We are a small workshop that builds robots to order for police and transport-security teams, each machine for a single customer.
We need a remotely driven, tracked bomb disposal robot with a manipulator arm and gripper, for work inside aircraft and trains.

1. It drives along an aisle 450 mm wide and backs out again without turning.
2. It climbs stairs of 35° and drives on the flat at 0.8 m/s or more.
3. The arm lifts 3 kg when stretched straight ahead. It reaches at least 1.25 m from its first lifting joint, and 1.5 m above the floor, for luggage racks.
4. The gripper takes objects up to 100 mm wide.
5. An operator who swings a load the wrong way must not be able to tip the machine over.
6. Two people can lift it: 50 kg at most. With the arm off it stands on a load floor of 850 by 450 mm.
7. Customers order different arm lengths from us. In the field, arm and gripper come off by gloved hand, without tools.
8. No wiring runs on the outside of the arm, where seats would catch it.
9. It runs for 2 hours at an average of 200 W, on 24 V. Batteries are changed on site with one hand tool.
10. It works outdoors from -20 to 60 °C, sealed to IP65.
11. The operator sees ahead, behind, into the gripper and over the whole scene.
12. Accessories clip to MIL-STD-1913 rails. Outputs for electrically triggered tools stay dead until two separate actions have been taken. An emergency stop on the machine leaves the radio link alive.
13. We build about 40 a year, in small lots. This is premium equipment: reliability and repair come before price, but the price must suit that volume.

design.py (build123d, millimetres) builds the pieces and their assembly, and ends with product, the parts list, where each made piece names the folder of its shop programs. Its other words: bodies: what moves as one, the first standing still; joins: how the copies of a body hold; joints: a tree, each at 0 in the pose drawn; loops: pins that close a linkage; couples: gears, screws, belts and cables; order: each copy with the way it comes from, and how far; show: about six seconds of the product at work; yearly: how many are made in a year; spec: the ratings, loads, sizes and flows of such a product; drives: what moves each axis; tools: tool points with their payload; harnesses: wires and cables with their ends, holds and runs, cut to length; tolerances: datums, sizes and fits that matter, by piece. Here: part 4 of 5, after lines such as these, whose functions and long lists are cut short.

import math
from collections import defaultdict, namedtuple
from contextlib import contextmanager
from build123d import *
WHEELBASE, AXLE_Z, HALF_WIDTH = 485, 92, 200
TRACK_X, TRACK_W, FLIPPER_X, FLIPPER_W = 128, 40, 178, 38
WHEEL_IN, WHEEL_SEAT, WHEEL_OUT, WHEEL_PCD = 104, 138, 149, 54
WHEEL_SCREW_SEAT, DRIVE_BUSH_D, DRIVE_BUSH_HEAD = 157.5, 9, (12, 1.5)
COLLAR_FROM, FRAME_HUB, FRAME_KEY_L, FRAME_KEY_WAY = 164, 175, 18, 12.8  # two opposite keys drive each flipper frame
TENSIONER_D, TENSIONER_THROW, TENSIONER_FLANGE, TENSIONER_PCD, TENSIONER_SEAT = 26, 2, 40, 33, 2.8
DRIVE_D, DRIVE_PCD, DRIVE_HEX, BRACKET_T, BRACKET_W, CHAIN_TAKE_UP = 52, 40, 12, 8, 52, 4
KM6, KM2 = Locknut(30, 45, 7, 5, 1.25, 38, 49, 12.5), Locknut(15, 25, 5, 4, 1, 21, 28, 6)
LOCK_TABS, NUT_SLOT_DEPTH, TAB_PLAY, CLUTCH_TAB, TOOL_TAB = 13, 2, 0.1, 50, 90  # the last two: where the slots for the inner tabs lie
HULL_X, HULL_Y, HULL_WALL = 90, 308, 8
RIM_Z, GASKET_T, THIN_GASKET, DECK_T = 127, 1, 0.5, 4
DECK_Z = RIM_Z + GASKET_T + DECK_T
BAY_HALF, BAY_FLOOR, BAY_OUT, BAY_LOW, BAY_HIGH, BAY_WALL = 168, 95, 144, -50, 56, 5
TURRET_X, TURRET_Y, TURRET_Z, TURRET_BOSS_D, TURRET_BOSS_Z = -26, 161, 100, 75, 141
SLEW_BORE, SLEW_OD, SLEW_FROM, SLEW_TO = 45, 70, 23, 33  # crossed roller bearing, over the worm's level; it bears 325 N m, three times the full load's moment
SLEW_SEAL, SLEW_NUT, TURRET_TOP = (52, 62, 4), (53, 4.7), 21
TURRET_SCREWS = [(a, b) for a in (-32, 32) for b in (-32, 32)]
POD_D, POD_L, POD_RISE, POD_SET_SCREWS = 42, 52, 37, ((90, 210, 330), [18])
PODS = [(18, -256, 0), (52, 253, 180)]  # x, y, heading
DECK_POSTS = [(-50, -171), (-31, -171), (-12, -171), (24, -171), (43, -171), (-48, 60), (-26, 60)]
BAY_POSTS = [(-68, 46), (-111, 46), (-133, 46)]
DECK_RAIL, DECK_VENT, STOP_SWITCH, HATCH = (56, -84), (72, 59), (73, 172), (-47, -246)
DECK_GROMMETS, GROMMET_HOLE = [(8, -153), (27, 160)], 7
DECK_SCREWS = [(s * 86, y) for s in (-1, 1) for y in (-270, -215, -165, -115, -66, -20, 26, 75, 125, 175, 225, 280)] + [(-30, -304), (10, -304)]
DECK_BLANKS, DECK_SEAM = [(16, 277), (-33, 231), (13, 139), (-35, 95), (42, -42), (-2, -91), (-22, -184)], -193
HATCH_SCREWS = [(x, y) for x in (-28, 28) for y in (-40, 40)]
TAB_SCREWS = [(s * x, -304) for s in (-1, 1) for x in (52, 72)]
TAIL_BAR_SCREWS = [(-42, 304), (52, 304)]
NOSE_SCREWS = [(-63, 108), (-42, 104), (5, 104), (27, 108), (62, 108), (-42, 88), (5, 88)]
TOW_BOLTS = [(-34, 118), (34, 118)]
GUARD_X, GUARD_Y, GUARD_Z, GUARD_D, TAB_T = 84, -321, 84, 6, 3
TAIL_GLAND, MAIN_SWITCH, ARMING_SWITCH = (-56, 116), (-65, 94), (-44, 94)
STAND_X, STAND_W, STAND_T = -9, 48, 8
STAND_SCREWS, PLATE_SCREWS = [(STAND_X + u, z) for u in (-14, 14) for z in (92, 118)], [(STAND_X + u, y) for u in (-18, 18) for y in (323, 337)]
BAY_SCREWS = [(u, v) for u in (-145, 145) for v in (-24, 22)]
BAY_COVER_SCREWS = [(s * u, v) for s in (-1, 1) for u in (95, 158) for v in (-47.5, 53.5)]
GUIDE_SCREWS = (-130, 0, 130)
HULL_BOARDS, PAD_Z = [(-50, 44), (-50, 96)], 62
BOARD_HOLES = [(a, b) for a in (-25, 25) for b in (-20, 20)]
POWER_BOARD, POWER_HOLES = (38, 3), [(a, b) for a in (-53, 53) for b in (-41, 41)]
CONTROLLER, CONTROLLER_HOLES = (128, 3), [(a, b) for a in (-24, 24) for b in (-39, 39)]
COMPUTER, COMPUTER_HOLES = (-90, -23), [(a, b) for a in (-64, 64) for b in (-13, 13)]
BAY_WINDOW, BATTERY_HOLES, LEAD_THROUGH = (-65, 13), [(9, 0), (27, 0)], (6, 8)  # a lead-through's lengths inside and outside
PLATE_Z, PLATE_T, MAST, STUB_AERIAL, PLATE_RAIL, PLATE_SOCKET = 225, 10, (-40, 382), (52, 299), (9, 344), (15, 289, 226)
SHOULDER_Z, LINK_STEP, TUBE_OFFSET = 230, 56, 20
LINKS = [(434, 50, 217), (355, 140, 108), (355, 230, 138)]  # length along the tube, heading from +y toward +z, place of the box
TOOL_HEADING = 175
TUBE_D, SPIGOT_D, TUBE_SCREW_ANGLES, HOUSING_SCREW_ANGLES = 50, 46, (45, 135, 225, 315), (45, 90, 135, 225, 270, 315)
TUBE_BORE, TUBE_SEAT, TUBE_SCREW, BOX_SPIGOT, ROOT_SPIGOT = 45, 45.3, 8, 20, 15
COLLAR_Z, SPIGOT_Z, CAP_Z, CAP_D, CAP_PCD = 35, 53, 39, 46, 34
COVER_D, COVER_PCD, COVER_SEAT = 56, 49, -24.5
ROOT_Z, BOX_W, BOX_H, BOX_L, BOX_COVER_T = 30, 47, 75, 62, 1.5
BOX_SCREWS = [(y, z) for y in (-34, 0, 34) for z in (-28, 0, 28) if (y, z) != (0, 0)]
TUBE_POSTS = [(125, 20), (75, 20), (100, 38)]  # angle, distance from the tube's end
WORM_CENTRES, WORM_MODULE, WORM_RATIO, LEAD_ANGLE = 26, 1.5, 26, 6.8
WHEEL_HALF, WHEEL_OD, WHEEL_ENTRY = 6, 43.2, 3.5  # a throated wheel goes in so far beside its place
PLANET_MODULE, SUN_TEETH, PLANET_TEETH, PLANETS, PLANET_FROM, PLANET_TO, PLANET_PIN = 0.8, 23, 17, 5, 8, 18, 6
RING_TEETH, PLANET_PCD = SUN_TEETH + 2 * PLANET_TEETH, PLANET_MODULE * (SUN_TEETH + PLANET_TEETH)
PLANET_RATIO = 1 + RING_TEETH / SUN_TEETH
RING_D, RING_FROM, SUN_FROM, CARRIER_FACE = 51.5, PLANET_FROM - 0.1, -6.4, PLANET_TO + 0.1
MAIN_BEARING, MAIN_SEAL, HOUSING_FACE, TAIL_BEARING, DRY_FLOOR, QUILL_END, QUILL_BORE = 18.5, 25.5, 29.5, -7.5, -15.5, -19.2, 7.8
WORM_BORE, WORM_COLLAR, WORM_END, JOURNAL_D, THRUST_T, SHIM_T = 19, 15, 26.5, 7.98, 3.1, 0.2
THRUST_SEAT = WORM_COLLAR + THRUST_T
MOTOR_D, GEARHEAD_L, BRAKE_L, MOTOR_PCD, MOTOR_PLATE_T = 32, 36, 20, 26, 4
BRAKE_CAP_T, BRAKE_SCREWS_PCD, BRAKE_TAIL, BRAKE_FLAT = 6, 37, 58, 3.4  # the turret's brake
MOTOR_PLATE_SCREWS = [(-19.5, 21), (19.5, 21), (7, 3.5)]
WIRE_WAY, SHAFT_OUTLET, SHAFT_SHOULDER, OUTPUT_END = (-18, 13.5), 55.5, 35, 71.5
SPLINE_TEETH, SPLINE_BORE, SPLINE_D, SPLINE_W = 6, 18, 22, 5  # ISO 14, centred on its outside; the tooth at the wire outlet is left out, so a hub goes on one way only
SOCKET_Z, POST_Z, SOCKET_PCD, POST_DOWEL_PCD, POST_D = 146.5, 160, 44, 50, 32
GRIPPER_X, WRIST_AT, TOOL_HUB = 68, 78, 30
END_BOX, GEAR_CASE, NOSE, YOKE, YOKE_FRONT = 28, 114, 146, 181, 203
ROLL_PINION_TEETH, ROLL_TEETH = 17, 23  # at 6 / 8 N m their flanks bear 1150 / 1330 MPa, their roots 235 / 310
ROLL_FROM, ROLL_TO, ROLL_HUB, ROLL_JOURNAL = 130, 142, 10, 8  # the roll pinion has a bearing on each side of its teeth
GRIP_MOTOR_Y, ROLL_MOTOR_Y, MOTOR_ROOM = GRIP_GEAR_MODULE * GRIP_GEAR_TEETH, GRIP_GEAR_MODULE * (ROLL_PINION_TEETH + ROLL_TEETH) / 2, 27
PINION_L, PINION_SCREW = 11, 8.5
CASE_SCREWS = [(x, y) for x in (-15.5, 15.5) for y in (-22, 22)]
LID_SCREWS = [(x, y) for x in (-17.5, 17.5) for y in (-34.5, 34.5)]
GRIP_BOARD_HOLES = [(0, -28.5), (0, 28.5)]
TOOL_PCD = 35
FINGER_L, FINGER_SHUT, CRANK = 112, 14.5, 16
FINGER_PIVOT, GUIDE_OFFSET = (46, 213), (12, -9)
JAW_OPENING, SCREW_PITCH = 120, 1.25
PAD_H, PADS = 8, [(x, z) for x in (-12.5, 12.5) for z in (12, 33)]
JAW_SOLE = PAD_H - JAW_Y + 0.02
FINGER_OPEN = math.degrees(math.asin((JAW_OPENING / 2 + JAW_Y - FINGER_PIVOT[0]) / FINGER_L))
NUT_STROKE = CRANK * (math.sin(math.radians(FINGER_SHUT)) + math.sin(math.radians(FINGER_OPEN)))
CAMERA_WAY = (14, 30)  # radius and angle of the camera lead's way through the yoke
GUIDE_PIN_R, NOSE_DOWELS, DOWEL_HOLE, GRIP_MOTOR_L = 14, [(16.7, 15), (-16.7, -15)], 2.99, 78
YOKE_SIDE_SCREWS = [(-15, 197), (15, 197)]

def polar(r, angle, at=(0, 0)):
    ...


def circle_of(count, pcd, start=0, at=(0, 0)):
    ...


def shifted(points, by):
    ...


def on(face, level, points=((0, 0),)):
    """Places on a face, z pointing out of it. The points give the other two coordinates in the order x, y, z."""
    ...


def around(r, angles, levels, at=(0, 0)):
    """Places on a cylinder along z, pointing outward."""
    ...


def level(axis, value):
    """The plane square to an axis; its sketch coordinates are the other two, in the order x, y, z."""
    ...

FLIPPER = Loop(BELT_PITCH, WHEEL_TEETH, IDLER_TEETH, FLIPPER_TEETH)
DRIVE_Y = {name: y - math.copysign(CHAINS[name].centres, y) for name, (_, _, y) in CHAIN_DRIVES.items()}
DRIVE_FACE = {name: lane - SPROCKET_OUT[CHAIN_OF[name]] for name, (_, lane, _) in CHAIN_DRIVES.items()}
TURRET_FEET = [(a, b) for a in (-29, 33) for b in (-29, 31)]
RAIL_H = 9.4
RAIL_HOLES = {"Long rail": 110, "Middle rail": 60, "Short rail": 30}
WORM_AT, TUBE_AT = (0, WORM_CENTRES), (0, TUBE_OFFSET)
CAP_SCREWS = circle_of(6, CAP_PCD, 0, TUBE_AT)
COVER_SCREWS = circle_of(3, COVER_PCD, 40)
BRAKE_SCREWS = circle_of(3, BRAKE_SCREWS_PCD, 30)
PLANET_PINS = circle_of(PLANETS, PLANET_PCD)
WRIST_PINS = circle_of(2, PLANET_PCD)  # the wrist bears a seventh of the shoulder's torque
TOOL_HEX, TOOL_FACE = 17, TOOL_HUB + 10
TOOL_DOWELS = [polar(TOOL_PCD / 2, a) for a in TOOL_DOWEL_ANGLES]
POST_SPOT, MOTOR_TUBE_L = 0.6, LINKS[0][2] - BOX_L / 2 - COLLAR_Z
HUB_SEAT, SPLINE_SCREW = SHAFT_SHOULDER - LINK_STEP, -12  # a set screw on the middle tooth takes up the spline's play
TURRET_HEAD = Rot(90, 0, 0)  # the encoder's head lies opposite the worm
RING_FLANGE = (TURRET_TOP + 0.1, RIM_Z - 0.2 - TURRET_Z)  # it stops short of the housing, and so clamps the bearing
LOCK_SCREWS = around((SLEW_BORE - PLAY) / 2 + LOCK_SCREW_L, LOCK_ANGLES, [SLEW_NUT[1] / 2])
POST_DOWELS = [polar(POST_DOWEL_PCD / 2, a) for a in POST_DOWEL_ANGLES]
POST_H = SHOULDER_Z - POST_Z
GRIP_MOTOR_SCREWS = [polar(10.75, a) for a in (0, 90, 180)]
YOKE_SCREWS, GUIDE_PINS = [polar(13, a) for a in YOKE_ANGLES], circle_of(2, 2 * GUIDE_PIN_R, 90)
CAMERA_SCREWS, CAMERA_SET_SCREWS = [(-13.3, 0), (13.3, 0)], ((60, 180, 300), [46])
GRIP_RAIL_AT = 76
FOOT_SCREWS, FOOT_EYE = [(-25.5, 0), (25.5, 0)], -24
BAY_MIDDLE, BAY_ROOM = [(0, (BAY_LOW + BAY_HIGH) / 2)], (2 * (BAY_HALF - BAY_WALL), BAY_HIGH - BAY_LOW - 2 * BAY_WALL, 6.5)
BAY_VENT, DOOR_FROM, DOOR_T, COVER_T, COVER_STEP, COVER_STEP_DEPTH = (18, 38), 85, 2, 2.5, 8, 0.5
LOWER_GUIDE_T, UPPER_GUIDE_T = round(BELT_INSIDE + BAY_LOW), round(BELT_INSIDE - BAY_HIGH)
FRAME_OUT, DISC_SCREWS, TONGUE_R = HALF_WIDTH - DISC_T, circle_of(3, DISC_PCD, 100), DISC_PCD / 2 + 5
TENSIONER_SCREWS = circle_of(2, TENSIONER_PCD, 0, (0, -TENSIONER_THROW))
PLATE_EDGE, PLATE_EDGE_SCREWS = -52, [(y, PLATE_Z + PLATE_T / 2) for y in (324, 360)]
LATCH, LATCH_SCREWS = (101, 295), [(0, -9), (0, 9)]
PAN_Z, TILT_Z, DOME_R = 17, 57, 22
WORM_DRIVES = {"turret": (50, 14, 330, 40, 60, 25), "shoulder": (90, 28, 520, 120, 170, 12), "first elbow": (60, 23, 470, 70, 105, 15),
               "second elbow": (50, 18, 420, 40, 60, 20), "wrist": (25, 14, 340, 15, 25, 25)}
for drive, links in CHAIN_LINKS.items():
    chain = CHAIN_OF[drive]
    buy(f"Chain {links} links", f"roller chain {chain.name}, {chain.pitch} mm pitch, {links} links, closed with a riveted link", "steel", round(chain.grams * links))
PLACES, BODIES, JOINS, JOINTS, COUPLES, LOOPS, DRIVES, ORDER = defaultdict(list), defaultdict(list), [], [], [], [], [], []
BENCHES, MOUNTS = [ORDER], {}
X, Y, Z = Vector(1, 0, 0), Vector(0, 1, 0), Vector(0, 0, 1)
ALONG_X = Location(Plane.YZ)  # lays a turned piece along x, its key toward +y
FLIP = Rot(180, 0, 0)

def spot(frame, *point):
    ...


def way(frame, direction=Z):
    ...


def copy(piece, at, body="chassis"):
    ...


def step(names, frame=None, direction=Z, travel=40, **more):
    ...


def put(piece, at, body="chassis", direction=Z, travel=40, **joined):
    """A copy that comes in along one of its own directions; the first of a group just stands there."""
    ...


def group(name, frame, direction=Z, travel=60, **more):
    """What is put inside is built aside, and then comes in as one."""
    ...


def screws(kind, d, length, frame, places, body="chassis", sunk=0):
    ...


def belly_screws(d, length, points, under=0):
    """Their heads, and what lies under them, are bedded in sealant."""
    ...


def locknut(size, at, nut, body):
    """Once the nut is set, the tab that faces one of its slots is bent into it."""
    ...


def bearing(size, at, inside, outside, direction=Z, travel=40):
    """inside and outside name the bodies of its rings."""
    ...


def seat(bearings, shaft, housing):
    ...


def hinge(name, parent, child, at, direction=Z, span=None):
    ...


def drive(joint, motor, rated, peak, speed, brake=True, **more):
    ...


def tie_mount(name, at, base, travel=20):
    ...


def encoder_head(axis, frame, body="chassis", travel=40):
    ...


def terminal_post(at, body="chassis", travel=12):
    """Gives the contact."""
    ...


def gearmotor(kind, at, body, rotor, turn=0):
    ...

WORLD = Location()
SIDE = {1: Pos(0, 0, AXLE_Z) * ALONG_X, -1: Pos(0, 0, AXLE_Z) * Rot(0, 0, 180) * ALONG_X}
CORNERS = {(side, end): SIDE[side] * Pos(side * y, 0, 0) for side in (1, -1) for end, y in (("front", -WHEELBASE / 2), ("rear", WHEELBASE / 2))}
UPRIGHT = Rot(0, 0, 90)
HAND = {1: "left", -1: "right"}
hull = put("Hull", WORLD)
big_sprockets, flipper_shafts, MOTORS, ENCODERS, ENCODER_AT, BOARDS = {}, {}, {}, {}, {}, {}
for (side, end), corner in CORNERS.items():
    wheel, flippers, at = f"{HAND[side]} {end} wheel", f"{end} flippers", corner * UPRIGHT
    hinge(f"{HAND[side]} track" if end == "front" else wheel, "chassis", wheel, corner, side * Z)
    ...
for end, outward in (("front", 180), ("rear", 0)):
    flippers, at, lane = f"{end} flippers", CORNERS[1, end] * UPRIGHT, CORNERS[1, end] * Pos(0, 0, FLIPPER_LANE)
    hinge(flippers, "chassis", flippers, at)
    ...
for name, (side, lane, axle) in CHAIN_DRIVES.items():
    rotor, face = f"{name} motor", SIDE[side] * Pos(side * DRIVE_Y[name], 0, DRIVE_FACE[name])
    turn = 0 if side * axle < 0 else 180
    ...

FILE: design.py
# ---------------------------------------------------------------- worm joints
def worm_stage(axis, frame, body, housing, key_angle):
    """Worm, bearings, cap and gearmotor of one axis. The wheel has a tooth key_angle on from the worm. Gives the worm."""
    rotor, line, turn, turret = f"{axis} worm", frame * Pos(*WORM_AT), 270 - WORM_RATIO * key_angle, axis == "turret"
    at = line * Rot(0, 0, turn)
    with group(f"{axis} worm set", at, travel=90):
        worm = put("Turret worm" if turret else "Worm", at, rotor)
        for half in (at, at * FLIP):
            put("Needle thrust bearing", half * Pos(0, 0, WORM_COLLAR), body, travel=50)
        put("Needle bearing", at * FLIP * Pos(0, 0, THRUST_SEAT), body, press=housing)
        put("Key 3x3x10", at * Pos(2.2, 0, -37), rotor, X, 15)
    put("Shim", line * Pos(0, 0, THRUST_SEAT), body, travel=50)  # picked to take up the worm's end play
    with group(f"{axis} cap", frame, travel=50):
        cap = put("Brake cap" if turret else "Worm cap", frame, body)
        put("Needle bearing", line * Pos(0, 0, THRUST_SEAT + SHIM_T), body, -Z, press=cap)
    screws("Button", 3, 8, frame, on("+Z", CAP_Z + 2, CAP_SCREWS), body)
    if turret:
        top = Pos(0, 0, CAP_Z + BRAKE_CAP_T)
        put("Shaft seal 8", line * top * Pos(0, 0, -3), press=cap)
        step([copy("Turret brake", line * top), copy("Turret brake disc", at * top, rotor)], line)
        screws("Cap", 3, 20, line * top, on("+Z", BRAKE_L - 5, BRAKE_SCREWS))
    put("Worm coupling", at * Pos(0, 0, -50), rotor, -Z)
    face = -SPIGOT_Z - MOTOR_PLATE_T
    with group(f"{axis} motor", frame, -Z):
        motor = MOTORS[axis] = gearmotor(axis.capitalize(), line * Pos(0, 0, face), body, rotor, turn)
        put("Motor plate", frame, body)
        screws("Countersunk", 3, 8, frame, on("+Z", -SPIGOT_Z, circle_of(4, MOTOR_PCD, 45, WORM_AT)), body)
    screws("Cap", 3, 10, frame, on("-Z", face, MOTOR_PLATE_SCREWS), body)
    hinge(rotor, body, rotor, at)
    drive(axis, motor, *WORM_DRIVES[axis][3:])
    return worm


def into_mesh(frame):
    """A throated wheel's way out: away from the worm, then along its axis."""
    return [way(frame, (1.1, -WHEEL_ENTRY, 0)), way(frame, 60 * X)]


def worm_joint(axis, frame, body, output, key_angle, sense=1):
    """A housing with all that it holds; its cover waits for the wires. Gives the output shaft and its place."""
    line, at, sun_body, turret = frame * ALONG_X, frame * Rot(key_angle, 0, 0) * ALONG_X, f"{axis} sun", axis == "turret"
    housing = put("Turret housing" if turret else "Joint housing", frame, body)
    worm = worm_stage(axis, frame, body, housing, key_angle)
    with group(f"{axis} wheel", line, path=into_mesh(frame)):
        sun = put("Sun gear", at, sun_body)
        wheel = put("Worm wheel", at, sun_body, -Z, glue=sun)
        put("Flanged bush 12", at * Pos(0, 0, SUN_FROM) * FLIP, sun_body, press=sun)
    hinge(sun_body, body, sun_body, line)
    ring_seat = put("Tolerance ring", line * Pos(0, 0, PLANET_FROM + 1.2), body, press=housing) if turret else housing
    ring, planets = put("Turret ring gear" if turret else "Ring gear", at, body, press=ring_seat), {}
    pins = WRIST_PINS if axis == "wrist" else PLANET_PINS
    with group(f"{axis} output", line, travel=60):
        shaft = put({"wrist": "Wrist shaft", "turret": "Deck socket"}.get(axis, "Output shaft"), at, output)
        if turret:
            with group("turret seal", line, -Z, 70):
                cup = put("Bearing ring", line, body)
                put("Shaft seal 52", line * Pos(0, 0, TURRET_BOSS_Z - TURRET_Z - SLEW_SEAL[2]), body, press=cup)
            seat([bearing("CRB4510", line * Pos(0, 0, SLEW_FROM), output, body, -Z, 60)], shaft, cup)
            nut = at * Pos(0, 0, SLEW_FROM - SLEW_NUT[1])
            put("Turret nut", nut, output, -Z, 50)
            for place in LOCK_SCREWS:
                put("Lock screw", nut * place, output, travel=20)
        else:
            seat([bearing("6808", line * Pos(0, 0, MAIN_BEARING), output, body, -Z, 50)], shaft, housing)
        for k, pin in enumerate(pins):
            planet = f"{axis} planet {k + 1}"
            put("Dowel 6x18", at * Pos(*pin, PLANET_FROM + 0.1), output, -Z, 50, press=shaft)
            planets[planet] = put("Planet gear", at * Pos(pin) * Rot(0, 0, 360 * k / len(pins) * (1 + SUN_TEETH / PLANET_TEETH)), planet, -Z)
            hinge(planet, output, planet, at * Pos(*pin, PLANET_FROM))
    if turret:
        screws("Countersunk", 5, 12, line, on("+Z", RING_FLANGE[1], TURRET_SCREWS), body)
    seat([bearing("6001", line * Pos(0, 0, DRY_FLOOR), output, body, -Z)], shaft, housing)
    put("Circlip 12", at * Pos(0, 0, DRY_FLOOR - 1), output, -Z, snap=shaft)
    if not turret:
        put("Shaft seal 42", line * Pos(0, 0, MAIN_SEAL), body, travel=60, press=housing)
    put("Encoder ring", at * Pos(0, 0, QUILL_END), output, -Z, glue=shaft)
    put("Quill liner", at * Pos(0, 0, QUILL_END), output, -Z, 50, glue=shaft)
    encoder_head(axis, frame * TURRET_HEAD if turret else frame, body)
    if axis not in ("wrist", "turret"):
        put("Cable liner", at * on("-X", -QUILL_BORE / 2, [(0, SHAFT_OUTLET)])[0], output, travel=15, press=shaft)
    COUPLES.extend({"follows": planet, "drive": axis, "ratio": -sense * RING_TEETH / PLANET_TEETH, "between": [gear, ring], "planet": True} for planet, gear in planets.items())
    COUPLES.extend([{"follows": sun_body, "drive": axis, "ratio": sense * PLANET_RATIO, "between": [sun, planets[planet]], "planet": True},
                    {"follows": f"{axis} worm", "drive": sun_body, "ratio": -WORM_RATIO, "between": [worm, wheel]}])
    return shaft, at


# ---------------------------------------------------------------- turret drive, boards and bays
for name, centre in zip(("flippers", "turret"), HULL_BOARDS):
    at = Pos(*centre, PAD_Z) * Rot(0, 0, 180)
    step([copy("Short board spacer", at * Pos(hole)) for hole in BOARD_HOLES], at, travel=80)
    BOARDS[name] = put("Axis board", at * Pos(0, 0, 2), travel=80)
    screws("Cap", 2.5, 8, at, on("+Z", 3.6, BOARD_HOLES), sunk=70)
TURRET = Location(Plane((TURRET_X, TURRET_Y, TURRET_Z), x_dir=Z, z_dir=Y))
SLEW, ARM_PARTING = Pos(TURRET_X, TURRET_Y, TURRET_Z), Pos(TURRET_X, TURRET_Y, SOCKET_Z + 5)
hinge("turret", "chassis", "turret", SLEW, span=[-180, 180])
with group("turret drive", SLEW, travel=100):
    socket, _ = worm_joint("turret", TURRET, "chassis", "turret", 0)
    arm_socket = put("Arm socket", ARM_PARTING, "turret", glue=socket)
    put("O-ring 75", Pos(TURRET_X, TURRET_Y, RIM_Z + 0.4))
belly_screws(6, 12, shifted(TURRET_FEET, (TURRET_X, TURRET_Y)))

for side, piece in ((1, "Battery bay"), (-1, "Control bay")):
    with group(piece.lower(), SIDE[side]):
        put(piece, SIDE[side])
        for guide_piece, face, y, thickness, length in (("Upper guide", "+Y", BAY_HIGH, UPPER_GUIDE_T, 10), ("Lower guide", "-Y", BAY_LOW, LOWER_GUIDE_T, 16)):
            at = SIDE[side] * on(face, y, [(0, TRACK_X)])[0] * UPRIGHT
            put(guide_piece, at)
            screws("Countersunk", 4, length, at, on("+Z", thickness, [(u, 0) for u in GUIDE_SCREWS]))
        if side > 0:
            lead_throughs = [put("Lead-through", SIDE[side] * at * UPRIGHT, travel=15) for at in on("+Z", BAY_FLOOR, BATTERY_HOLES)]
    screws("Countersunk", 5, 12, SIDE[side], on("+Z", BAY_FLOOR, BAY_SCREWS))
step([copy("Board spacer", SIDE[-1] * at) for at in on("+Z", BAY_FLOOR, shifted(POWER_HOLES, POWER_BOARD))], SIDE[-1], travel=60)
for piece, centre, holes, z, grip in (("Power board", POWER_BOARD, POWER_HOLES, 5, 1.6), ("Track controller", CONTROLLER, CONTROLLER_HOLES, 0, 4), ("Radio computer", COMPUTER, COMPUTER_HOLES, 0, 4)):
    at = SIDE[-1] * Pos(*centre, BAY_FLOOR + z)
    put(piece, at, travel=60)
    screws("Button", 3, 10 if z else 8, at, on("+Z", grip, holes))
for name, y, z in (("left track", -36, 100), ("right track", -36, 116), ("aerials", 240, 120.5), ("arm", 146, 76), ("switches", 196, 106), ("brake", 186, 92)):
    tie_mount(name, on("+X", HULL_WALL - HULL_X, [(y, z)])[0], hull, 10)
for name, u in (("left track bay", 70), ("right track bay", 90)):
    tie_mount(name, SIDE[-1] * on("-Y", BAY_HIGH - BAY_WALL, [(u, 86 + u / 2)])[0] * UPRIGHT, "Control bay-1", 6)
tie_mount("batteries", on("+Y", DRIVE_Y["rear flippers"] + BRACKET_W / 2, [(DRIVE_FACE["rear flippers"] + 2, AXLE_Z)])[0] * UPRIGHT, "Motor bracket-4", 10)
tail_gland, *switches = [put(piece, on("+Y", HULL_Y, [at])[0]) for piece, at in (("Cable gland", TAIL_GLAND), ("Main switch", MAIN_SWITCH), ("Arming switch", ARMING_SWITCH))]
NOSE_FACE = Location(level("Y", -HULL_Y))
put("Nose panel", NOSE_FACE)
screws("Button", 4, 8, NOSE_FACE, on("+Z", 2, NOSE_SCREWS))
put("Tow bar", NOSE_FACE * Pos(0, TOW_BOLTS[0][1], 2))
HULL_WIRED = screws("Hexagon", 6, 20, NOSE_FACE, on("+Z", 11, TOW_BOLTS))

# ---------------------------------------------------------------- deck
put("Deck gasket", Pos(0, 0, RIM_Z))
DECK = Pos(0, 0, DECK_Z)
POD_AT = [DECK * Pos(x, y, POD_RISE) * Rot(0, 0, heading) * Rot(90, 0, 0) for x, y, heading in PODS]
with group("deck", WORLD):
    put("Deck", DECK * Pos(0, 0, -DECK_T))
    deck_posts = [terminal_post(at) for at in on("+Z", DECK_Z, DECK_POSTS)]
    step([copy("Grommet 4", at) for at in on("+Z", DECK_Z, DECK_GROMMETS)], WORLD)
    for name, x, y in (("posts", -18, -100), ("deck", -10, 24), ("front camera", 4, -40), ("rear camera", 27, 110)):
        tie_mount(name, on("-Z", DECK_Z - DECK_T, [(x, y)])[0] * Rot(0, 0, -90), "Deck-1")
    screws("Button", 4, 5, DECK, on("+Z", 0, DECK_BLANKS))
    put("Deck vent", DECK * Pos(DECK_VENT))
    put("Stop button", DECK * Pos(STOP_SWITCH))
    put("Long rail", DECK * Pos(DECK_RAIL))
    screws("Button", 4, 8, DECK * Pos(DECK_RAIL), on("+Z", 3, [(0, s * RAIL_HOLES["Long rail"] / 2) for s in (-1, 1)]))
    for k, ((x, y, _), at) in enumerate(zip(PODS, POD_AT)):
        with group(f"camera pod {k + 1}", WORLD):
            put("Pod shell", at)
            put("Cable gland", at * on("-Z", -POD_L / 2)[0])
            put("Camera module", at * Pos(0, 0, POD_L / 2))
            screws("Set", 4, 5, at, around(20.95, *POD_SET_SCREWS))
            put("Pod foot", DECK * Pos(x, y), direction=-Z)
            screws("Cap", 4, 10, DECK * Pos(x, y), on("-Z", 10.5))
        screws("Button", 4, 8, DECK * Pos(x, y), on("+Z", 4, FOOT_SCREWS))
screws("Button", 3, 12, DECK, on("+Z", 0, DECK_SCREWS))
bay_posts = [terminal_post(SIDE[-1] * at) for at in on("-Z", HULL_X, BAY_POSTS)]
put("Hatch gasket", DECK * Pos(HATCH), travel=8)
put("Hatch", DECK * Pos(*HATCH, THIN_GASKET), travel=8)
screws("Button", 3, 6, DECK * Pos(*HATCH, THIN_GASKET), on("+Z", 1.5, HATCH_SCREWS))
with group("guard", WORLD, -Y):
    put("Nose guard", DECK * Pos(0, GUARD_Y))
    put("Guard tab", DECK * Pos(GUARD_X, GUARD_Y))
    put("Guard tab", DECK * Pos(-GUARD_X, GUARD_Y, TAB_T) * Rot(0, 180, 0), direction=-Z)
    screws("Button", 3, 8, DECK, on("+Z", TAB_T, [(-GUARD_X, GUARD_Y), (GUARD_X, GUARD_Y)]))
screws("Button", 3, 12, DECK, on("+Z", TAB_T, TAB_SCREWS))
put("Tail bar", DECK)
screws("Button", 3, 16, DECK, on("+Z", 4, TAIL_BAR_SCREWS))
for k, (turn, door) in enumerate(((0, Pos(0, 0, BAY_OUT)), (180, Pos(0, 0, BAY_OUT + DOOR_T) * Rot(0, 180, 0)))):
    middle = SIDE[1] * Pos(BAY_MIDDLE[0])
    put("Battery pack", middle * Rot(0, 0, turn) * Pos(98.8, 0, BAY_FLOOR), travel=60)
    with group(f"battery door {k + 1}", middle):
        put("Battery pad", middle * Pos(*polar(126, turn, (0, 28)), BAY_OUT), direction=-Z, glue=put("Battery door", middle * door))
at = SIDE[-1] * Pos(0, 0, BAY_OUT)
with group("bay cover", at):
    put("Bay cover", at)
    put("Bay O-ring", at, direction=-Z, travel=10)
    put("Bay vent", at * Pos(*BAY_VENT, COVER_T))
for side, thickness in ((1, DOOR_T), (-1, COVER_T)):
    screws("Black button", 2.5, 8, SIDE[side], on("+Z", BAY_OUT + thickness, BAY_COVER_SCREWS))


# ---------------------------------------------------------------- wheels, tracks and flippers
def corded(piece, at, body, travel):
    belt = copy(piece, at, body)
    with group(belt.lower().replace("-", " "), at, travel=travel):
        JOINS.append([belt, put(f"{piece} cord", at, body), "overmould"])
        step(belt, in_place="poured")
    return belt


for side in (1, -1):
    wheels = [put("Main wheel", CORNERS[side, end] * UPRIGHT, f"{HAND[side]} {end} wheel", travel=100) for end in ("rear", "front")]
    belt = corded("Main track", SIDE[side] * Pos(-WHEELBASE / 2, 0, TRACK_X), "chassis", 100)
    COUPLES.append({"follows": f"{HAND[side]} rear wheel", "drive": f"{HAND[side]} track", "between": wheels, "belt": belt})
for (side, end), corner in CORNERS.items():
    name, at = f"{HAND[side]} {end}", corner * UPRIGHT
    wheel, flippers, idler, tip = f"{name} wheel", f"{end} flippers", f"{name} idler", at * Pos(FLIPPER.centres, 0, FLIPPER_X)
    hub_wheel = put("Flipper wheel", at, wheel, travel=60)
    step([copy("Drive bush", at * Pos(hole), wheel) for hole in circle_of(4, WHEEL_PCD)], at, travel=55)
    screws("Cap", 5, 25, at, on("+Z", WHEEL_SCREW_SEAT, circle_of(4, WHEEL_PCD)), wheel)
    put("Seal collar", at * Pos(0, 0, COLLAR_FROM), flippers, glue=flipper_shafts[side, end])
    for turn in (0, 180):
        put("Key 6x6x18", at * Rot(0, 0, turn) * Pos(6.5, 0, FRAME_HUB), flippers, X, 12)
    with group(f"{name} flipper", at):
        put("Flipper frame", at, flippers)
        bush = put("Tensioner", tip, flippers)
        inner = bearing("688", tip * FLIP * Pos(0, 0, 1), idler, flippers)
        axle = put("Idler axle", tip, idler)
        seat([inner, bearing("688", tip * Pos(0, 0, 1), idler, flippers)], axle, bush)
        inner_half = put("Tip idler", tip * FLIP, idler)
        screws("Black button", 4, 10, tip * FLIP, on("+Z", 17), idler)
    belt = corded("Flipper track", at * Pos(0, 0, FLIPPER_X), flippers, 60)
    screws("Button", 3, 10, tip, on("+Z", TENSIONER_SEAT + 2, TENSIONER_SCREWS), flippers)
    half = put("Tip idler", tip, idler)
    screws("Black button", 4, 10, tip, on("+Z", 17), idler)
    put("Flipper disc", at, flippers)
    screws("Black countersunk", 4, 10, at, on("+Z", HALF_WIDTH, DISC_SCREWS), flippers)
    screws("Countersunk", 8, 20, at, on("+Z", HALF_WIDTH), flippers)
    hinge(idler, flippers, idler, tip, side * Z)
    for half in (half, inner_half):
        COUPLES.append({"follows": idler, "drive": f"{HAND[side]} track" if end == "front" else wheel, "between": [half, hub_wheel], "belt": belt})

# ---------------------------------------------------------------- arm
# Each link's frame has its tube on z, starting level with the link's first axis.
SHOULDER = Pos(TURRET_X - LINK_STEP, TURRET_Y, SHOULDER_Z) * Rot(LINKS[0][1] + 90, 0, 0)
LINK_AT, JOINT_AT = [SHOULDER * Pos(*TUBE_AT) * FLIP], {"shoulder": SHOULDER}
HEADINGS = [heading for _, heading, _ in LINKS] + [TOOL_HEADING]
ARM_AXES = ["first elbow", "second elbow", "wrist"]
for k, axis in enumerate(ARM_AXES):
    JOINT_AT[axis] = LINK_AT[k] * Pos(0, -TUBE_OFFSET, LINKS[k][0])
    LINK_AT.append(JOINT_AT[axis] * Pos(GRIPPER_X if axis == "wrist" else LINK_STEP, 0, 0) * Rot(HEADINGS[k + 1] - HEADINGS[k], 0, 0))
GRIPPER = LINK_AT.pop() * Pos(0, 0, -WRIST_AT)
BOX_AT = [frame * Pos(0, 0, link[2]) for frame, link in zip(LINK_AT, LINKS)]
POST = Pos(TURRET_X, TURRET_Y, POST_Z)

base = put("Coupling base", Pos(TURRET_X, TURRET_Y, SOCKET_Z), "turret")
screws("Cap", 5, 16, POST, on("+Z", -6.5, circle_of(6, SOCKET_PCD)), "turret")
for at in on("+Z", -8, POST_DOWELS):
    put("Dowel 5x16", POST * at, "turret", press=base)
with group("post", POST, travel=40):
    post = put("Turret post", POST, "turret")
    step(copy("Coupling ring", POST, "turret"), path=[[0, 0, 30], [1.5, 0, 0], [0, 0, 80]])
    with group("shoulder joint", SHOULDER, -X):
        worm_joint("shoulder", SHOULDER, "link 1", "turret", -LINKS[0][1], sense=-1)
    THREADED = {"shoulder": screws("Black set", 4, 4, POST, on("+Z", POST_H + SPLINE_D / 2 + 4, [(SPLINE_SCREW, 0)]), "turret")}  # the wires go through while both bores are open
    arm_plug = put("Arm plug", ARM_PARTING, "turret", -Z, glue=post)
    put("Post cap", POST * Pos(24, 0, POST_H) * ALONG_X, "turret")
    screws("Cap", 8, 30, POST, on("+X", 36, [(0, POST_H)]), "turret")
hinge("shoulder", "turret", "link 1", SHOULDER, X, [-HEADINGS[0], 180 - HEADINGS[0]])


def housing_screws(frame, link):
    screws("Button" if link == "link 1" else "Black button", 4, 6, frame, around(TUBE_D / 2, HOUSING_SCREW_ANGLES, (-COLLAR_Z - 5, -COLLAR_Z - 13), TUBE_AT), link)


for k, (axis, tubes) in enumerate(zip(ARM_AXES, (("Motor tube", "Elbow tube"), ("Short tube", "Long tube"), ("Terminal tube", "Motor tube")))):
    link, onward, frame, box, joint = f"link {k + 1}", f"link {k + 2}" if k < 2 else "gripper", LINK_AT[k], BOX_AT[k], JOINT_AT[axis]
    if k:
        elbow = put("Root elbow", frame, link, X, 60)
        THREADED[ARM_AXES[k - 1]] = screws("Black set", 4, 4, frame, on("-Z", -SPLINE_D / 2 - 4, [(SPLINE_SCREW, 0)]), link)
        put("Cable bush", frame * Pos(0, 0, 14.5), link, press=elbow)
        put("Wide washer M8", frame * Pos(16, 0, 0) * ALONG_X, link)
        screws("Button", 8, 12, frame, on("+X", 18), link)
        lower = put(tubes[0], frame * Pos(0, 0, ROOT_Z), link, glue=elbow)
        screws("Black countersunk", 4, 8, frame, around(TUBE_D / 2, TUBE_SCREW_ANGLES, [ROOT_Z + TUBE_SCREW]), link)
    else:
        lower = put(tubes[0], box * Pos(0, 0, -BOX_L / 2) * FLIP, link, -Z, 160)
        housing_screws(SHOULDER, link)
    if k == 2:
        arm_posts = [terminal_post(frame * around(TUBE_D / 2 - POST_SPOT, [angle], [ROOT_Z + z])[0], link) for angle, z in TUBE_POSTS]
    link_box = put("Rail box" if axis == "wrist" else "Link box", box, link, glue=lower)
    at = box * Pos(-14, 0, 0) * ALONG_X
    BOARDS[link] = put("Wrist board" if axis == "wrist" else "Axis board", at, link, travel=50)
    screws("Cap", 2.5, 6, at, on("+Z", 1.6, BOARD_HOLES), link)
    put(tubes[1], box * Pos(0, 0, BOX_L / 2), link, glue=link_box)
    screws("Black countersunk", 4, 8, box, around(TUBE_D / 2, TUBE_SCREW_ANGLES, (-BOX_L / 2 - TUBE_SCREW, BOX_L / 2 + TUBE_SCREW)), link)
    bend = HEADINGS[k + 1] - HEADINGS[k]
    with group(f"{axis} joint", joint, travel=160):
        shaft, output = worm_joint(axis, joint, link, onward, bend + 270)
    housing_screws(joint, link)
    limit = 120 if axis == "wrist" else 170
    hinge(axis, link, onward, joint, X, [-limit - bend, limit - bend])
at = BOX_AT[2] * on("+Y", BOX_H / 2 - 3)[0] * UPRIGHT
put("Short rail", at, "link 3")
screws("Button", 4, 8, at, on("+Z", 3, [(0, s * RAIL_HOLES["Short rail"] / 2) for s in (-1, 1)]), "link 3")
with group("tool coupling", output):
    hub = put("Tool hub", output, "gripper")
    for at in on("+Z", TOOL_FACE - 4.5, TOOL_DOWELS):
        put("Dowel 4x12", output * at, "gripper", press=hub)
    put("Tool ring", output, "gripper", -Z)
locknut("2", output * Pos(0, 0, TOOL_FACE) * Rot(0, 0, TOOL_TAB), KM2, "gripper")
TOOL_PARTING = output * Pos(0, 0, TOOL_FACE + 6)
tool_socket = put("Tool socket", TOOL_PARTING, "gripper", glue=shaft)

# ---------------------------------------------------------------- gripper
G, SPINDLE = GRIPPER, GRIPPER * Rot(0, 0, CAMERA_WAY[1])
hinge("roll", "gripper", "hand", G)
hinge("grip", "gripper", "lead screw", G, -Z, [0, round(360 * NUT_STROKE / SCREW_PITCH)])
JOINTS.append({"name": "crossbar", "type": "slide", "on": "hand", "moves": "crossbar", "at": spot(G, 0, 0, YOKE + 8), "axis": way(G), "range": [0, round(NUT_STROKE, 2)]})
ROLL_PHASE = 360 * (ROLL_TEETH * (270 - CAMERA_WAY[1]) / 360 - 0.5) / ROLL_PINION_TEETH - 90  # a gap of the pinion meets a tooth of the spindle
pinions = {}

with group("gripper", G, X):
    case = put("Gear case", G, "gripper")
    put("Flanged bush", G * Pos(0, 0, GEAR_CASE + 4), "gripper", press=case)
    put("Plain bush 10", G * Pos(0, -ROLL_MOTOR_Y, ROLL_FROM - 10), "gripper", press=case)
    for axis, half, y, turn in (("grip", G, GRIP_MOTOR_Y, 90), ("roll", G * Rot(0, 0, 180), ROLL_MOTOR_Y, ROLL_PHASE)):
        rotor, face = f"{axis} pinion", half * Pos(0, y, GEAR_CASE)
        with group(f"{axis} motor", face, -Z):
            MOTORS[axis] = gearmotor(axis.capitalize(), face, "gripper", rotor, turn)
            if axis == "grip":
                at = face * Pos(0, 0, 4.6) * Rot(0, 0, turn)
                with group("grip pinion set", face):
                    pinions[axis] = put("Gripper pinion", at, rotor)
                    screws("Set", 3, 3, at, on("+X", 5.5, [(0, PINION_SCREW)]), rotor)
        screws("Cap", 2.5, 8, face, on("+Z", 4, GRIP_MOTOR_SCREWS), "gripper", 30)
        hinge(rotor, "gripper", rotor, face)
    lead_screw = put("Lead screw", G, "lead screw")
    put("Thrust bearing", G * Pos(0, 0, ROLL_FROM - 5), "hand", travel=90)
    pinions["roll"] = put("Roll pinion", half * Pos(0, ROLL_MOTOR_Y) * Rot(0, 0, ROLL_PHASE), "roll pinion")
    put("Pinion bridge", G * Pos(0, -ROLL_MOTOR_Y, ROLL_TO), "gripper", glue=case)
    for at in on("+Z", NOSE - 4.2, NOSE_DOWELS):
        put("Dowel 3x8", G * at, "gripper", press=case)
    with group("spindle", G, travel=90):
        nose = put("Gripper nose", G, "gripper")
        front = bearing("6804", G * Pos(0, 0, 168), "hand", "gripper")
        put("Shaft seal 35", G * Pos(0, 0, YOKE - 5), "gripper", press=nose)
        spindle = put("Roll spindle", SPINDLE, "hand", travel=60)  # a tube through the nose's open rear backs the front bearing's inner ring
        rear = bearing("6804", G * Pos(0, 0, 159), "hand", "gripper", -Z)  # pressed by both its rings, with the spindle's head on the anvil
        seat([front, rear], spindle, nose)
        put("Plain bush 8", G * Pos(0, 0, YOKE - 11), "hand", press=spindle)
        put("Shaft seal 8", G * Pos(0, 0, YOKE - 3), "hand", press=spindle)
        put("Circlip 20", SPINDLE * Pos(0, 0, 157.8), "hand", -Z, snap=spindle)
        slip_ring = copy("Slip ring rotor", SPINDLE * Pos(0, 0, 147.5), "hand"), copy("Slip ring stator", G * Pos(0, 0, 147.5), "gripper")
        step(slip_ring, G, -Z)
        JOINS += [[slip_ring[0], spindle, "glue"], [slip_ring[1], nose, "glue"]]  # retaining compound
    body = put("Gripper body", G, "gripper", -Z, 90)
    tool_plug = put("Tool plug", TOOL_PARTING, "gripper", -Z, glue=body)
    screws("Cap", 3, 45, G, on("+Z", NOSE + 6, CASE_SCREWS), "gripper")
    with group("yoke", G):
        yoke = put("Yoke", G, "hand")
        for at in on("+Z", YOKE - 4.5, GUIDE_PINS):
            put("Dowel 4x26", G * at, "hand", press=yoke)
        screws("Button", 3, 6, G, on("+X", 16.5, YOKE_SIDE_SCREWS) + on("-X", -16.5, YOKE_SIDE_SCREWS), "hand")
    screws("Countersunk", 3, 8, G, on("+Z", YOKE + 3.5, YOKE_SCREWS), "hand", 30)
    with group("fingers", G):
        crossbar = put("Crossbar", G, "crossbar")
        for name, half in (("upper", G), ("lower", G * Rot(0, 0, 180))):
            finger, guide_link, jaw = f"{name} finger", f"{name} guide link", f"{name} jaw"
            root = half * Pos(0, *FINGER_PIVOT) * Rot(FINGER_SHUT, 0, 0)
            guide_root = half * Pos(0, *FINGER_PIVOT) * Pos(0, *GUIDE_OFFSET) * Rot(FINGER_SHUT, 0, 0)
            tip = root * Pos(0, 0, FINGER_L) * Rot(-FINGER_SHUT, 0, 0)
            with group(f"{name} linkage", half, Y):
                put("Jaw", tip, jaw)
                step([copy("Jaw pad", tip * at, jaw) for at in on("-Y", JAW_SOLE, PADS)], tip, -Y)
                screws("Button", 3, 8, tip, on("+Y", JAW_SOLE + 5, PADS), jaw)
                bars = [put(piece, at, body, -Z) for piece, at, body in (("Finger", root, finger), ("Guide link", guide_root, guide_link))]
                for bar, at, body in zip(bars, (root, guide_root), (finger, guide_link)):
                    put("Dowel 4x20", at * Pos(-10, 0, FINGER_L) * ALONG_X, body, press=bar)
            put("Dowel 4x20", root * Pos(-10, -CRANK, 0) * ALONG_X, finger, press=bars[0])
            hinge(finger, "hand", finger, root, -X, [0, round(FINGER_SHUT + FINGER_OPEN, 1)])
            hinge(guide_link, "hand", guide_link, guide_root, -X, [0, round(FINGER_SHUT + FINGER_OPEN, 1)])
            hinge(jaw, finger, jaw, tip, X, [0, round(FINGER_SHUT + FINGER_OPEN, 1)])
            LOOPS.append({"between": ["crossbar", finger], "type": "slot", "along": way(half, Y), "at": spot(root, 0, -CRANK, 0), "axis": way(half, X)})
            LOOPS.append({"between": [jaw, guide_link], "at": spot(guide_root, 0, 0, FINGER_L), "axis": way(half, X)})
    for half in (G, G * Rot(0, 0, 180)):
        for pivot in [FINGER_PIVOT] + shifted([FINGER_PIVOT], GUIDE_OFFSET):
            put("Dowel 4x32", half * Pos(-16, *pivot) * ALONG_X, "hand", press=yoke)
    eye = G * Pos(0, 0, YOKE_FRONT)
    for piece, at in (("Camera ring", eye), ("Camera shell", eye * Pos(0, 0, 3))):
        put(piece, at, "hand", X, 50)
    screws("Cap", 2.5, 12, eye, on("+Z", 6, CAMERA_SCREWS), "hand")
    gripper_camera = copy("Camera module", eye * Pos(0, 0, 59), "hand")
    step(gripper_camera, path=[way(G, 27 * Z), way(G, 50 * X)])
    screws("Set", 3, 3, eye * Pos(0, 0, 3), around(18.95, *CAMERA_SET_SCREWS), "hand")
    put("End box", G, "gripper", -Z)
    screws("Cap", 3, 10, G, on("-Z", END_BOX - 4, CASE_SCREWS), "gripper")
    at = G * Pos(0, 0, 19) * FLIP
    BOARDS["gripper"] = put("Gripper board", at, "gripper")
    screws("Cap", 2.5, 6, at, on("+Z", 1.6, GRIP_BOARD_HOLES), "gripper")
    gripper_socket = put("Panel socket", G * on("-X", -20, [(0, 42)])[0], "gripper")
    at = G * on("+X", 20, [(0, GRIP_RAIL_AT)])[0]
    put("Middle rail", at, "gripper")
    screws("Button", 4, 8, at, on("+Z", 3, [(0, s * RAIL_HOLES["Middle rail"] / 2) for s in (-1, 1)]), "gripper")
    put("Tool boss", output, "gripper", -Z)
    screws("Cap", 3, 10, output, on("-Z", TOOL_FACE + 3.5, circle_of(4, TOOL_PCD, 45)), "gripper")

# ---------------------------------------------------------------- covers, once the arm is wired
put("Lid gasket", G * Pos(0, 0, 2 - THIN_GASKET), "gripper", -Z)
put("End lid", G * Pos(0, 0, -THIN_GASKET), "gripper", -Z)
screws("Black button", 2.5, 6, G, on("-Z", -THIN_GASKET, LID_SCREWS), "gripper")
for (axis, frame), link in zip(JOINT_AT.items(), ("link 1", "link 1", "link 2", "link 3")):
    at = frame * on("-X", COVER_SEAT)[0]
    with group(f"{axis} cover", at, travel=20):
        put("Joint cover", at, link)
        put("O-ring 40", at * Pos(0, 0, -1.65), link, -Z, 10)
    screws("Countersunk", 2.5, 8, frame, on("-X", COVER_SEAT - 2.5, COVER_SCREWS), link)
for k, box in enumerate(BOX_AT):
    for at in on("+X", BOX_W / 2) + on("-X", -BOX_W / 2):
        put("Box gasket", box * at, f"link {k + 1}", travel=20)
        put("Box cover", box * at * Pos(0, 0, THIN_GASKET), f"link {k + 1}", travel=20)
        screws("Button", 2.5, 5, box * at, on("+Z", THIN_GASKET + BOX_COVER_T, BOX_SCREWS), f"link {k + 1}")

# ---------------------------------------------------------------- antenna plate and pan-tilt camera
PLATE_TOP = Pos(0, 0, PLATE_Z + PLATE_T)
with group("antenna stand", WORLD, Y):
    put("Antenna stand", WORLD)
    put("Antenna plate", WORLD)
    screws("Cap", 4, 12, WORLD, on("-Z", PLATE_Z - 6, PLATE_SCREWS))
    screws("Button", 2.5, 5, WORLD, on("-X", PLATE_EDGE, PLATE_EDGE_SCREWS))
screws("Button", 5, 16, WORLD, on("+Y", HULL_Y + STAND_T, STAND_SCREWS))
plate_socket = put("Mast socket", on("-X", PLATE_SOCKET[0], [PLATE_SOCKET[1:]])[0], travel=80)
put("Reel catch", PLATE_TOP * Pos(LATCH))
screws("Countersunk", 3, 10, PLATE_TOP * Pos(LATCH), on("+Z", 6, LATCH_SCREWS))
at = PLATE_TOP * Pos(PLATE_RAIL) * UPRIGHT
plate_rail = put("Middle rail", at)
screws("Button", 4, 8, at, on("+Z", 3, [(0, s * RAIL_HOLES["Middle rail"] / 2) for s in (-1, 1)]), sunk=60)
for piece, at in (("Whip antenna", MAST), ("Stub antenna", STUB_AERIAL)):
    put("Antenna spring", PLATE_TOP * Pos(at))
    put(piece, PLATE_TOP * Pos(*at, 30), travel=12)
put("Counterpoise", Pos(*MAST, PLATE_Z), direction=-Z, travel=10)
PAN_TILT = PLATE_TOP * Pos(*PLATE_RAIL, RAIL_H)
pan_tilt = copy("Pan-tilt base", PAN_TILT * UPRIGHT), copy("Pan-tilt fork", PAN_TILT, "camera fork"), copy("Pan-tilt head", PAN_TILT * Pos(0, 0, TILT_Z), "camera head")
step(pan_tilt, WORLD, X, 70)
JOINS.append([pan_tilt[0], plate_rail, "clamp"])  # by the unit's own thumb screw
potting = copy("Potting", WORLD)
step(potting, in_place="poured")  # a non-sag grade, injected once the three leads are soldered to the socket
JOINS.append([potting, "Antenna plate-1", "glue"])
hinge("camera pan", "chassis", "camera fork", PAN_TILT, Z, [-170, 170])
hinge("camera tilt", "camera fork", "camera head", PAN_TILT * Pos(0, 0, TILT_Z), -X, [-30, 90])
drive("camera pan", pan_tilt[:2], 0.2, 0.4, 60, False)
drive("camera tilt", pan_tilt[1:], 0.2, 0.4, 60, False)
drive("roll", MOTORS["roll"], 6, 8, 90, False)
drive("grip", MOTORS["grip"], 1.9, 2.5, 420, False, **{"with": "roll"})
COUPLES += [{"follows": "roll pinion", "drive": "roll", "ratio": -ROLL_TEETH / ROLL_PINION_TEETH, "between": [pinions["roll"], spindle]},
            {"follows": "grip pinion", "drive": "grip", "ratio": 1, "between": [pinions["grip"], lead_screw]},
            {"follows": "crossbar", "drive": "grip", "ratio": SCREW_PITCH / 360, "between": [crossbar, lead_screw]}]


# ================================================================ wiring
# Rails
#   PACK   two 25.2 V packs, each behind its own 30 A time-lag fuse and 50 A relay. The second relay closes only once they are within 0.3 V.
#          While one pack stands alone, the controllers hold the sum of their currents to 30 A, apart from the tracks' 2 s peaks.
#   LOGIC  either pack through a diode, a 3 A fuse and the main switch. It feeds both relay coils through the stop button.
#   DRIVE  behind the relays. TRACK: 20 A fuse for each channel of the track controller; a motor takes 11 A rated, 27 A for 2 s.
#   +24V   DRIVE behind 7.5 A fuses: HULL for flippers and turret, ARM from board to board up the arm, with twisted pairs for CAN and video.
#          Each channel's current limit is set and read by its controller, which shares out the 7.5 A. CAN is ended on power and gripper boards.
#   TOOL   ARM behind a 2 A fuse on the wrist board. AUX: behind a 0.5 A resetting fuse on the gripper board, for its camera and socket.
#   FIRE   DRIVE behind a 0.75 A slow fuse, the key switch, the arming relay and 12 ohms. Each post has a relay that shorts it at rest.
#          The power board's controller chooses the post; the radio computer arms, for 30 ms, by the PERMIT wire.
#   +12V   2 A converter on LOGIC: radio computer, and from it the hull cameras. MAST: behind a 0.75 A fuse, for the pan-tilt camera.
#   +3V3   a converter on each board: its controller and encoders.
# Loads
#   Track motors, their brakes and Hall sensors: track controller, by the two track motor harnesses.
#   Flipper motors, brakes and shaft encoders: channels A and B of the first hull board. Turret motor, encoder and brake: channel A of the second.
#   Shoulder: channel B of link 1's board. Elbows and wrist: channel A of their link's board; their encoders share the joint's bus harness.
#   Roll and grip motors, accessory socket, and through the slip ring the gripper camera: gripper board.
#   Pan-tilt camera: MAST, and the radio computer's second CAN port, apart from the drives' bus.
#   Terminal posts: the firing relays of the power board, and on the arm those of the wrist board.
HARNESSES = []
# Free lengths of each harness, in the order of its runs.
LENGTHS = {
    "Track supply 1": [51], "Track supply 2": [54], "Track CAN": [50], "Left track motor": [40, 270, 80, 115],
    "Right track motor": [170, 310, 80, 115], "Turret board bus": [38], "Switches": [210, 33, 75, 95, 105],
    "Computer": [55], "Deck posts and stop button": [80, 75, 75, 90, 100, 130, 80, 100, 115, 90, 33, 50, 195],
    "Front camera": [38, 90, 125, 280], "Rear camera": [38, 85, 62, 225], "Bay posts": [45, 125, 80, 100], "Antenna plate": [29, 115, 130, 65], "Turret bus": [245, 150],
    "Battery 1": [63, 34, 180], "Battery 2": [59, 39, 180], "Battery 1 tails": [67], "Battery 2 tails": [75], "Front flippers motor": [105, 130], "Rear flippers motor": [80], "Front flippers encoder": [100, 125, 130],
    "Rear flippers encoder": [125, 175], "Turret motor": [85, 80, 125], "Turret encoder": [135], "Hull bus": [175], "Aerial lead": [155, 55, 180, 90, 28, 75, 80, 115],
    "Gripper bus": [90], "Shoulder bus": [110, 120, 160, 29, 100], "Shoulder motor": [47], "First elbow bus": [95, 120, 120, 85, 29, 95], "First elbow motor": [70],
    "Second elbow bus": [125, 120, 120, 115, 29, 120], "Second elbow motor": [95], "Wrist bus": [95, 120, 84, 29, 95], "Wrist motor": [80], "Arm posts": [50, 41, 50, 29],
    "Grip motor": [45], "Roll motor": [50], "Accessory socket": [50], "Slip ring": [160], "Gripper camera": [110],
}
COLOURS = ("red", "black", "yellow", "green", "white", "blue", "grey", "violet")
BAY, POWER = SIDE[-1], "Power board-1"


def plug(board, ref, **more):
    return {"board": board, "ref": ref, "fitted_in_place": True, "keyed": "a label, and a lead that reaches no other socket", **more}


def end(part, by, frame, at, out, row=None, **more):
    return {"on": part, "by": by, "at": spot(frame, *at), "out": way(frame, Vector(out).normalized()), **({"row": way(frame, row)} if row else {}), **more}


def socket_on(part, by, at, out=Z, row=X):
    return end(part, by, BAY, at, out, row, fitted_in_place=True, keyed="a label")


def hold(frame, at, along, **more):
    return {"at": spot(frame, *at), "along": way(frame, Vector(along).normalized()), **more}


def tied(name, radius, beside=0, **more):
    part, at = MOUNTS[name]
    return hold(at, (0, beside, 3.2 + radius), X, tie=part, **more)


def taped(motor, x, radius):
    """Across the top of a motor in the hull."""
    return hold(WORLD, (x, DRIVE_Y[motor], AXLE_Z + 25 + radius), Y, by="tape", on=MOTORS[motor][0])


def led(frame, *points):
    return [spot(frame, *p) for p in points]


def window(y):
    """From the hull into the control bay."""
    return [[-74, y, AXLE_Z + BAY_WINDOW[1]], [-BAY_FLOOR, y, AXLE_Z + BAY_WINDOW[1]]]


def wires(a, b, nets, size="AWG28 PTFE", amps=0.1, first=(1, 1)):
    return [[net, f"{a}.{first[0] + k}", f"{b}.{first[1] + k}", f"{size} {COLOURS[max(first) - 1 + k]}", amps] for k, net in enumerate(nets.split())]


def jacketed(a, b, nets, mm2, d, amps, first=(1, 1), kind="cable"):
    cores = [[net, f"{first[0] + k}", f"{first[1] + k}", COLOURS[k], amps] for k, net in enumerate(nets.split())]
    return [{"kind": f"{len(cores)}x{mm2} {kind}", "d": d, "from": a, "to": b, "cores": cores}]


def bus_plug(board, ref, **more):
    return plug(board, ref, amps=8.5, **more)  # Micro-Fit Plus contacts


def bus(rail="+24V", amps=7.5, size="AWG20", rows=4, video=True):
    """Supply, twisted pairs and, to the arm's boards, the firing line: fine strands with no jacket. A pair lies in one column of its plug."""
    lines = [(rail, 1, size, "red", amps), ("GND", rows + 1, size, "black", amps), ("CANH", 2, "AWG28", "yellow", 0.05), ("CANL", rows + 2, "AWG28", "green", 0.05)]
    lines += [("VIDP", 3, "AWG28", "white", 0.05), ("VIDN", rows + 3, "AWG28", "blue", 0.05)] * video + [("FIRE", 4, "AWG24", "violet", 2)] * (video and rows == 4)
    return [[net, f"in.{pin}", f"out.{pin}", f"{gauge} PTFE flex {colour}", load] for net, pin, gauge, colour, load in lines]


def harness(name, after, ends, runs, conductors, holds=None, cover=None, **more):
    """The cover goes over the first run."""
    lengths, laid = iter(LENGTHS.get(name, ())), []
    for k, run in enumerate(runs):
        via = [item for stop in run[:-1] for item in ([stop, next(lengths, 0)] if isinstance(stop, str) else [stop])] + run[-1:]
        laid.append({"via": via, "cover": cover} if cover and not k else via)
    HARNESSES.append({"name": name, "after": after, "ends": ends, "holds": holds or {}, "runs": laid, "wires": conductors, **more})


def motor_wires(channel, amps, brake=("motor", 3)):
    return wires("motor", "drive", f"M1_{channel} M2_{channel}", "AWG22 silicone", amps) + wires(brake[0], "drive", f"+24V COIL_{channel}", "AWG22 silicone", 0.25, (brake[1], 3))


def encoder_lead(channel):
    return jacketed("encoder", "angle", f"+3V3 GND ANGLE_{channel}", 0.05, 1.7, 0.02)


def heavy_pair(a, b, net, size="4 mm2", amps=30):
    return [["GND", f"{a}.1", f"{b}.1", f"{size} PTFE flex black", amps], [net, f"{a}.2", f"{b}.2", f"{size} PTFE flex red", amps]]


# ---------------------------------------------------------------- hull
for k, s, (u, _), wall_piece in zip((1, 2), (1, -1), BATTERY_HOLES, lead_throughs):
    harness(f"Battery {k} tails", HULL_WIRED, {"pack": end(f"Battery pack-{k}", "XT60", SIDE[1], (35 * s, 20 + 16 * s, 128), -s * X, Z, keyed="a label; the packs are alike", after=f"@battery door {k}", mm2=4),
                                               "wall": end(wall_piece, "lead", SIDE[1], (u, 0, BAY_FLOOR + LEAD_THROUGH[1]), Z)},
            [["pack", *led(SIDE[1], *[[(4, 28, 128), (6, 6, 122)], [(12, -6, 130), (u, -1, 117)]][k - 1]), "wall"]], heavy_pair("pack", "wall", f"PACK{k}"), cover="sleeve")
    harness(f"Battery {k}", HULL_WIRED, {"wall": end(wall_piece, "lead", SIDE[1], (u, 0, BAY_FLOOR - LEAD_THROUGH[0]), -Z), "board": plug(POWER, f"J{k}", mm2=4)},
            [["wall", [66, 18 + 6 * k, AXLE_Z - 2 * s], "tie", "motor", [-26, 18 + 8 * k, 90], [-50, 18 + 8 * k, 106], *window(19 + 8 * k), *led(BAY, (-22, 38 - 12 * k, 134)), "board"]],
            heavy_pair("wall", "board", f"PACK{k}"), {"tie": tied("batteries", 3.6, 3.7 * s), "motor": hold(WORLD, (0, 20 + 8 * k, TURRET_Z - MOTOR_D / 2 - 3.4), X, by="tape", on=MOTORS["turret"][0])}, "sleeve")
    harness(f"Track supply {k}", HULL_WIRED, {"board": plug(POWER, f"J{k + 10}"), "unit": socket_on("Track controller-1", "XT60", (117, 12 + 10 * s, 113), row=Y)},
            [["board", *led(BAY, (100, 20 + 8 * s, 139)), "unit"]], heavy_pair("board", "unit", f"TRACK{k}", "AWG12", 20))
harness("Track CAN", HULL_WIRED, {"board": plug(POWER, "J7"), "unit": socket_on("Track controller-1", "JST XH 3", (110, -22, 113), row=Y)},
        [["board", *led(BAY, (99, -13, 128)), "unit"]], wires("board", "unit", "CANH CANL GND"), cover="twisted")
for name, start, out, first, lane, u, v in (("left track", (-52.5, 12.6, 110), -X, [[-70, -52, 106]], 52, 133, 26), ("right track", (42, 17.7, 109.7), (-1, 0.6, 0.6), [[0, -97, 116], [-55, -92, 117]], 61, 149, 14)):
    harness(f"{name.capitalize()} motor", HULL_WIRED, {"motor": end(MOTORS[name][0], "lead", Pos(0, DRIVE_Y[name]), start, out), "unit": socket_on("Track controller-1", "MR60", (u, v, 113), row=Y),
                                                      "hall": socket_on("Track controller-1", "JST XH 7", (u, v - 32, 113), row=Y)},
            [["motor", *first, "wall", [-76, 0, 50 + 1.1 * lane], [-66, lane - 16, 114], *window(lane)[1:], *led(BAY, (8 - lane, 30, 118), (0, 45, lane + 70)), "bay", *led(BAY, (u - 14, v + 12, 138)), "unit"],
             ["bay", *led(BAY, (u - 8, v + 10, 126), (u - 7, v - 18, 128)), "hall"]],
            wires("motor", "unit", "U V W", "AWG14 PTFE flex", 15), {"wall": tied(name, 3), "bay": tied(name + " bay", 3)}, "ties",
            cables=jacketed("motor", "hall", "BRAKE+ BRAKE- +5V GND HU HV HW", 0.08, 2.9, 0.3, (4, 1), "screened cable"))
harness("Hull bus", HULL_WIRED, {"in": bus_plug(POWER, "J3"), "out": bus_plug(BOARDS["flippers"], "J2")},
        [["in", *led(BAY, (10, 2, 134), (-28, 4, 126)), *window(43)[::-1], [-56, 32, 97], "out"]], bus("HULL>+24V", video=False), cover="twisted")
harness("Turret board bus", HULL_WIRED, {"in": bus_plug(BOARDS["flippers"], "J1"), "out": bus_plug(BOARDS["turret"], "J2")}, [["in", [-50, 70, 96], "out"]], bus(video=False), cover="twisted")
for name, ref, channel, x, first in (("front flippers", "J3", "A", -44, [[-40, -125, 122], "tape", [-44, -11, 122], [-58, 16, 104]]), ("rear flippers", "J4", "B", -56, [[-54, 30, 118], [-62, 56, 100]])):
    harness(f"{name.capitalize()} motor", HULL_WIRED, {"motor": end(MOTORS[name][0], "lead", WORLD, (x, DRIVE_Y[name] + 17.7, 109.7), (0, 1, 1)), "drive": plug(BOARDS["flippers"], ref)},
            [["motor", *first, "drive"]], motor_wires(channel, 2.5), {"tape": taped("left track", -40, 2.1)} if "tape" in first else {})
for name, ref, channel, via, holds in (
        ("front flippers", "J5", "A", [[-10, -254, 114], "first", "second", [-32, -11, 120], [-34, 19, 100]], {"first": taped("front flippers", -30, 0.9), "second": taped("left track", -30, 0.9)}),
        ("rear flippers", "J6", "B", [[-10, 258, 116], [-50, 228, 120], "wall", [-72, 122, 96], [-42, 92, 98], [-35, 68, 94]], {"wall": tied("switches", 0.9, -2.4)})):
    harness(f"{name.capitalize()} encoder", HULL_WIRED, {"encoder": end(ENCODERS[name], "solder", ENCODER_AT[name], (-17, -7.5, 14.7), -Y, Z, pitch=1),
                                                        "angle": plug(BOARDS["flippers"], ref)}, [["encoder", *via, "angle"]], [], holds, cables=encoder_lead(channel))
harness("Turret motor", HULL_WIRED, {"motor": end(MOTORS["turret"][0], "lead", WORLD, (-15.8, 44, TURRET_Z), (-1, 0.5, 0.3)), "brake": end("Turret brake-1", "lead", WORLD, (-22, 214, TURRET_Z), -X),
                                     "drive": plug(BOARDS["turret"], "J3")},
        [["motor", [-42, 76, 110], "drive"], ["brake", [-62, 212, 94], "wall", [-72, 120, 90], [-64, 90, 97], "drive"]],
        motor_wires("A", 2.1, ("brake", 1)), {"wall": tied("brake", 1.7, after=MOUNTS["brake"][0])})
harness("Turret encoder", HULL_WIRED, {"encoder": end(ENCODERS["turret"], "solder", ENCODER_AT["turret"], (-17, -7.5, 14.7), (-0.4, -1, 1), Z, pitch=1, after=ENCODERS["turret"]), "angle": plug(BOARDS["turret"], "J5")},
        [["encoder", [-56, 146, 79], [-69, 138, 82], [-66, 116, 94], [-46, 92, 100], "angle"]], [], cables=encoder_lead("A"))
harness("Switches", HULL_WIRED, {**{name: end(switch, "solder", Pos(x, HULL_Y - 26, z), (0, 0, 0), -Y, X) for name, switch, (x, z) in zip(("main", "key"), switches, (MAIN_SWITCH, ARMING_SWITCH))},
                                 "logic": plug(POWER, "J10"), "arming": plug(POWER, "J13")},
        [["wall", [-72, 130, 104], *window(104)[1:], *led(BAY, (-96, 18, 116), (-60, 14, 138)), "fork", "logic"], ["fork", *led(BAY, (-12, -22, 134)), "arming"],
         ["main", [-68, 262, 104], [-74, 242, 112], "wall"], ["key", [-56, 266, 108], [-70, 240, 114], "wall"]],
        wires("main", "logic", "LOGIC MAIN", "AWG22 PTFE", 3) + wires("key", "arming", "KEY KEYED", "AWG24 PTFE", 2), {"wall": tied("switches", 1.5), "fork": hold(BAY, (-34, 8, 137), X)}, "ties")
harness("Computer", HULL_WIRED, {"board": plug(POWER, "J5"), "unit": socket_on("Radio computer-1", "JST XH 7", (-42, -24, 117), row=Y)},
        [["board", *led(BAY, (-24, -14, 132)), "unit"]], wires("board", "unit", "+12V GND CANH CANL VIDP VIDN PERMIT", "AWG24 PTFE", 1.5))
MAST_SUPPLY, MAST_SIGNALS = "MAST GND", "CAN2H CAN2L VIDP VIDN"
PAN_TILT_NETS = f"{MAST_SUPPLY} {MAST_SIGNALS}"
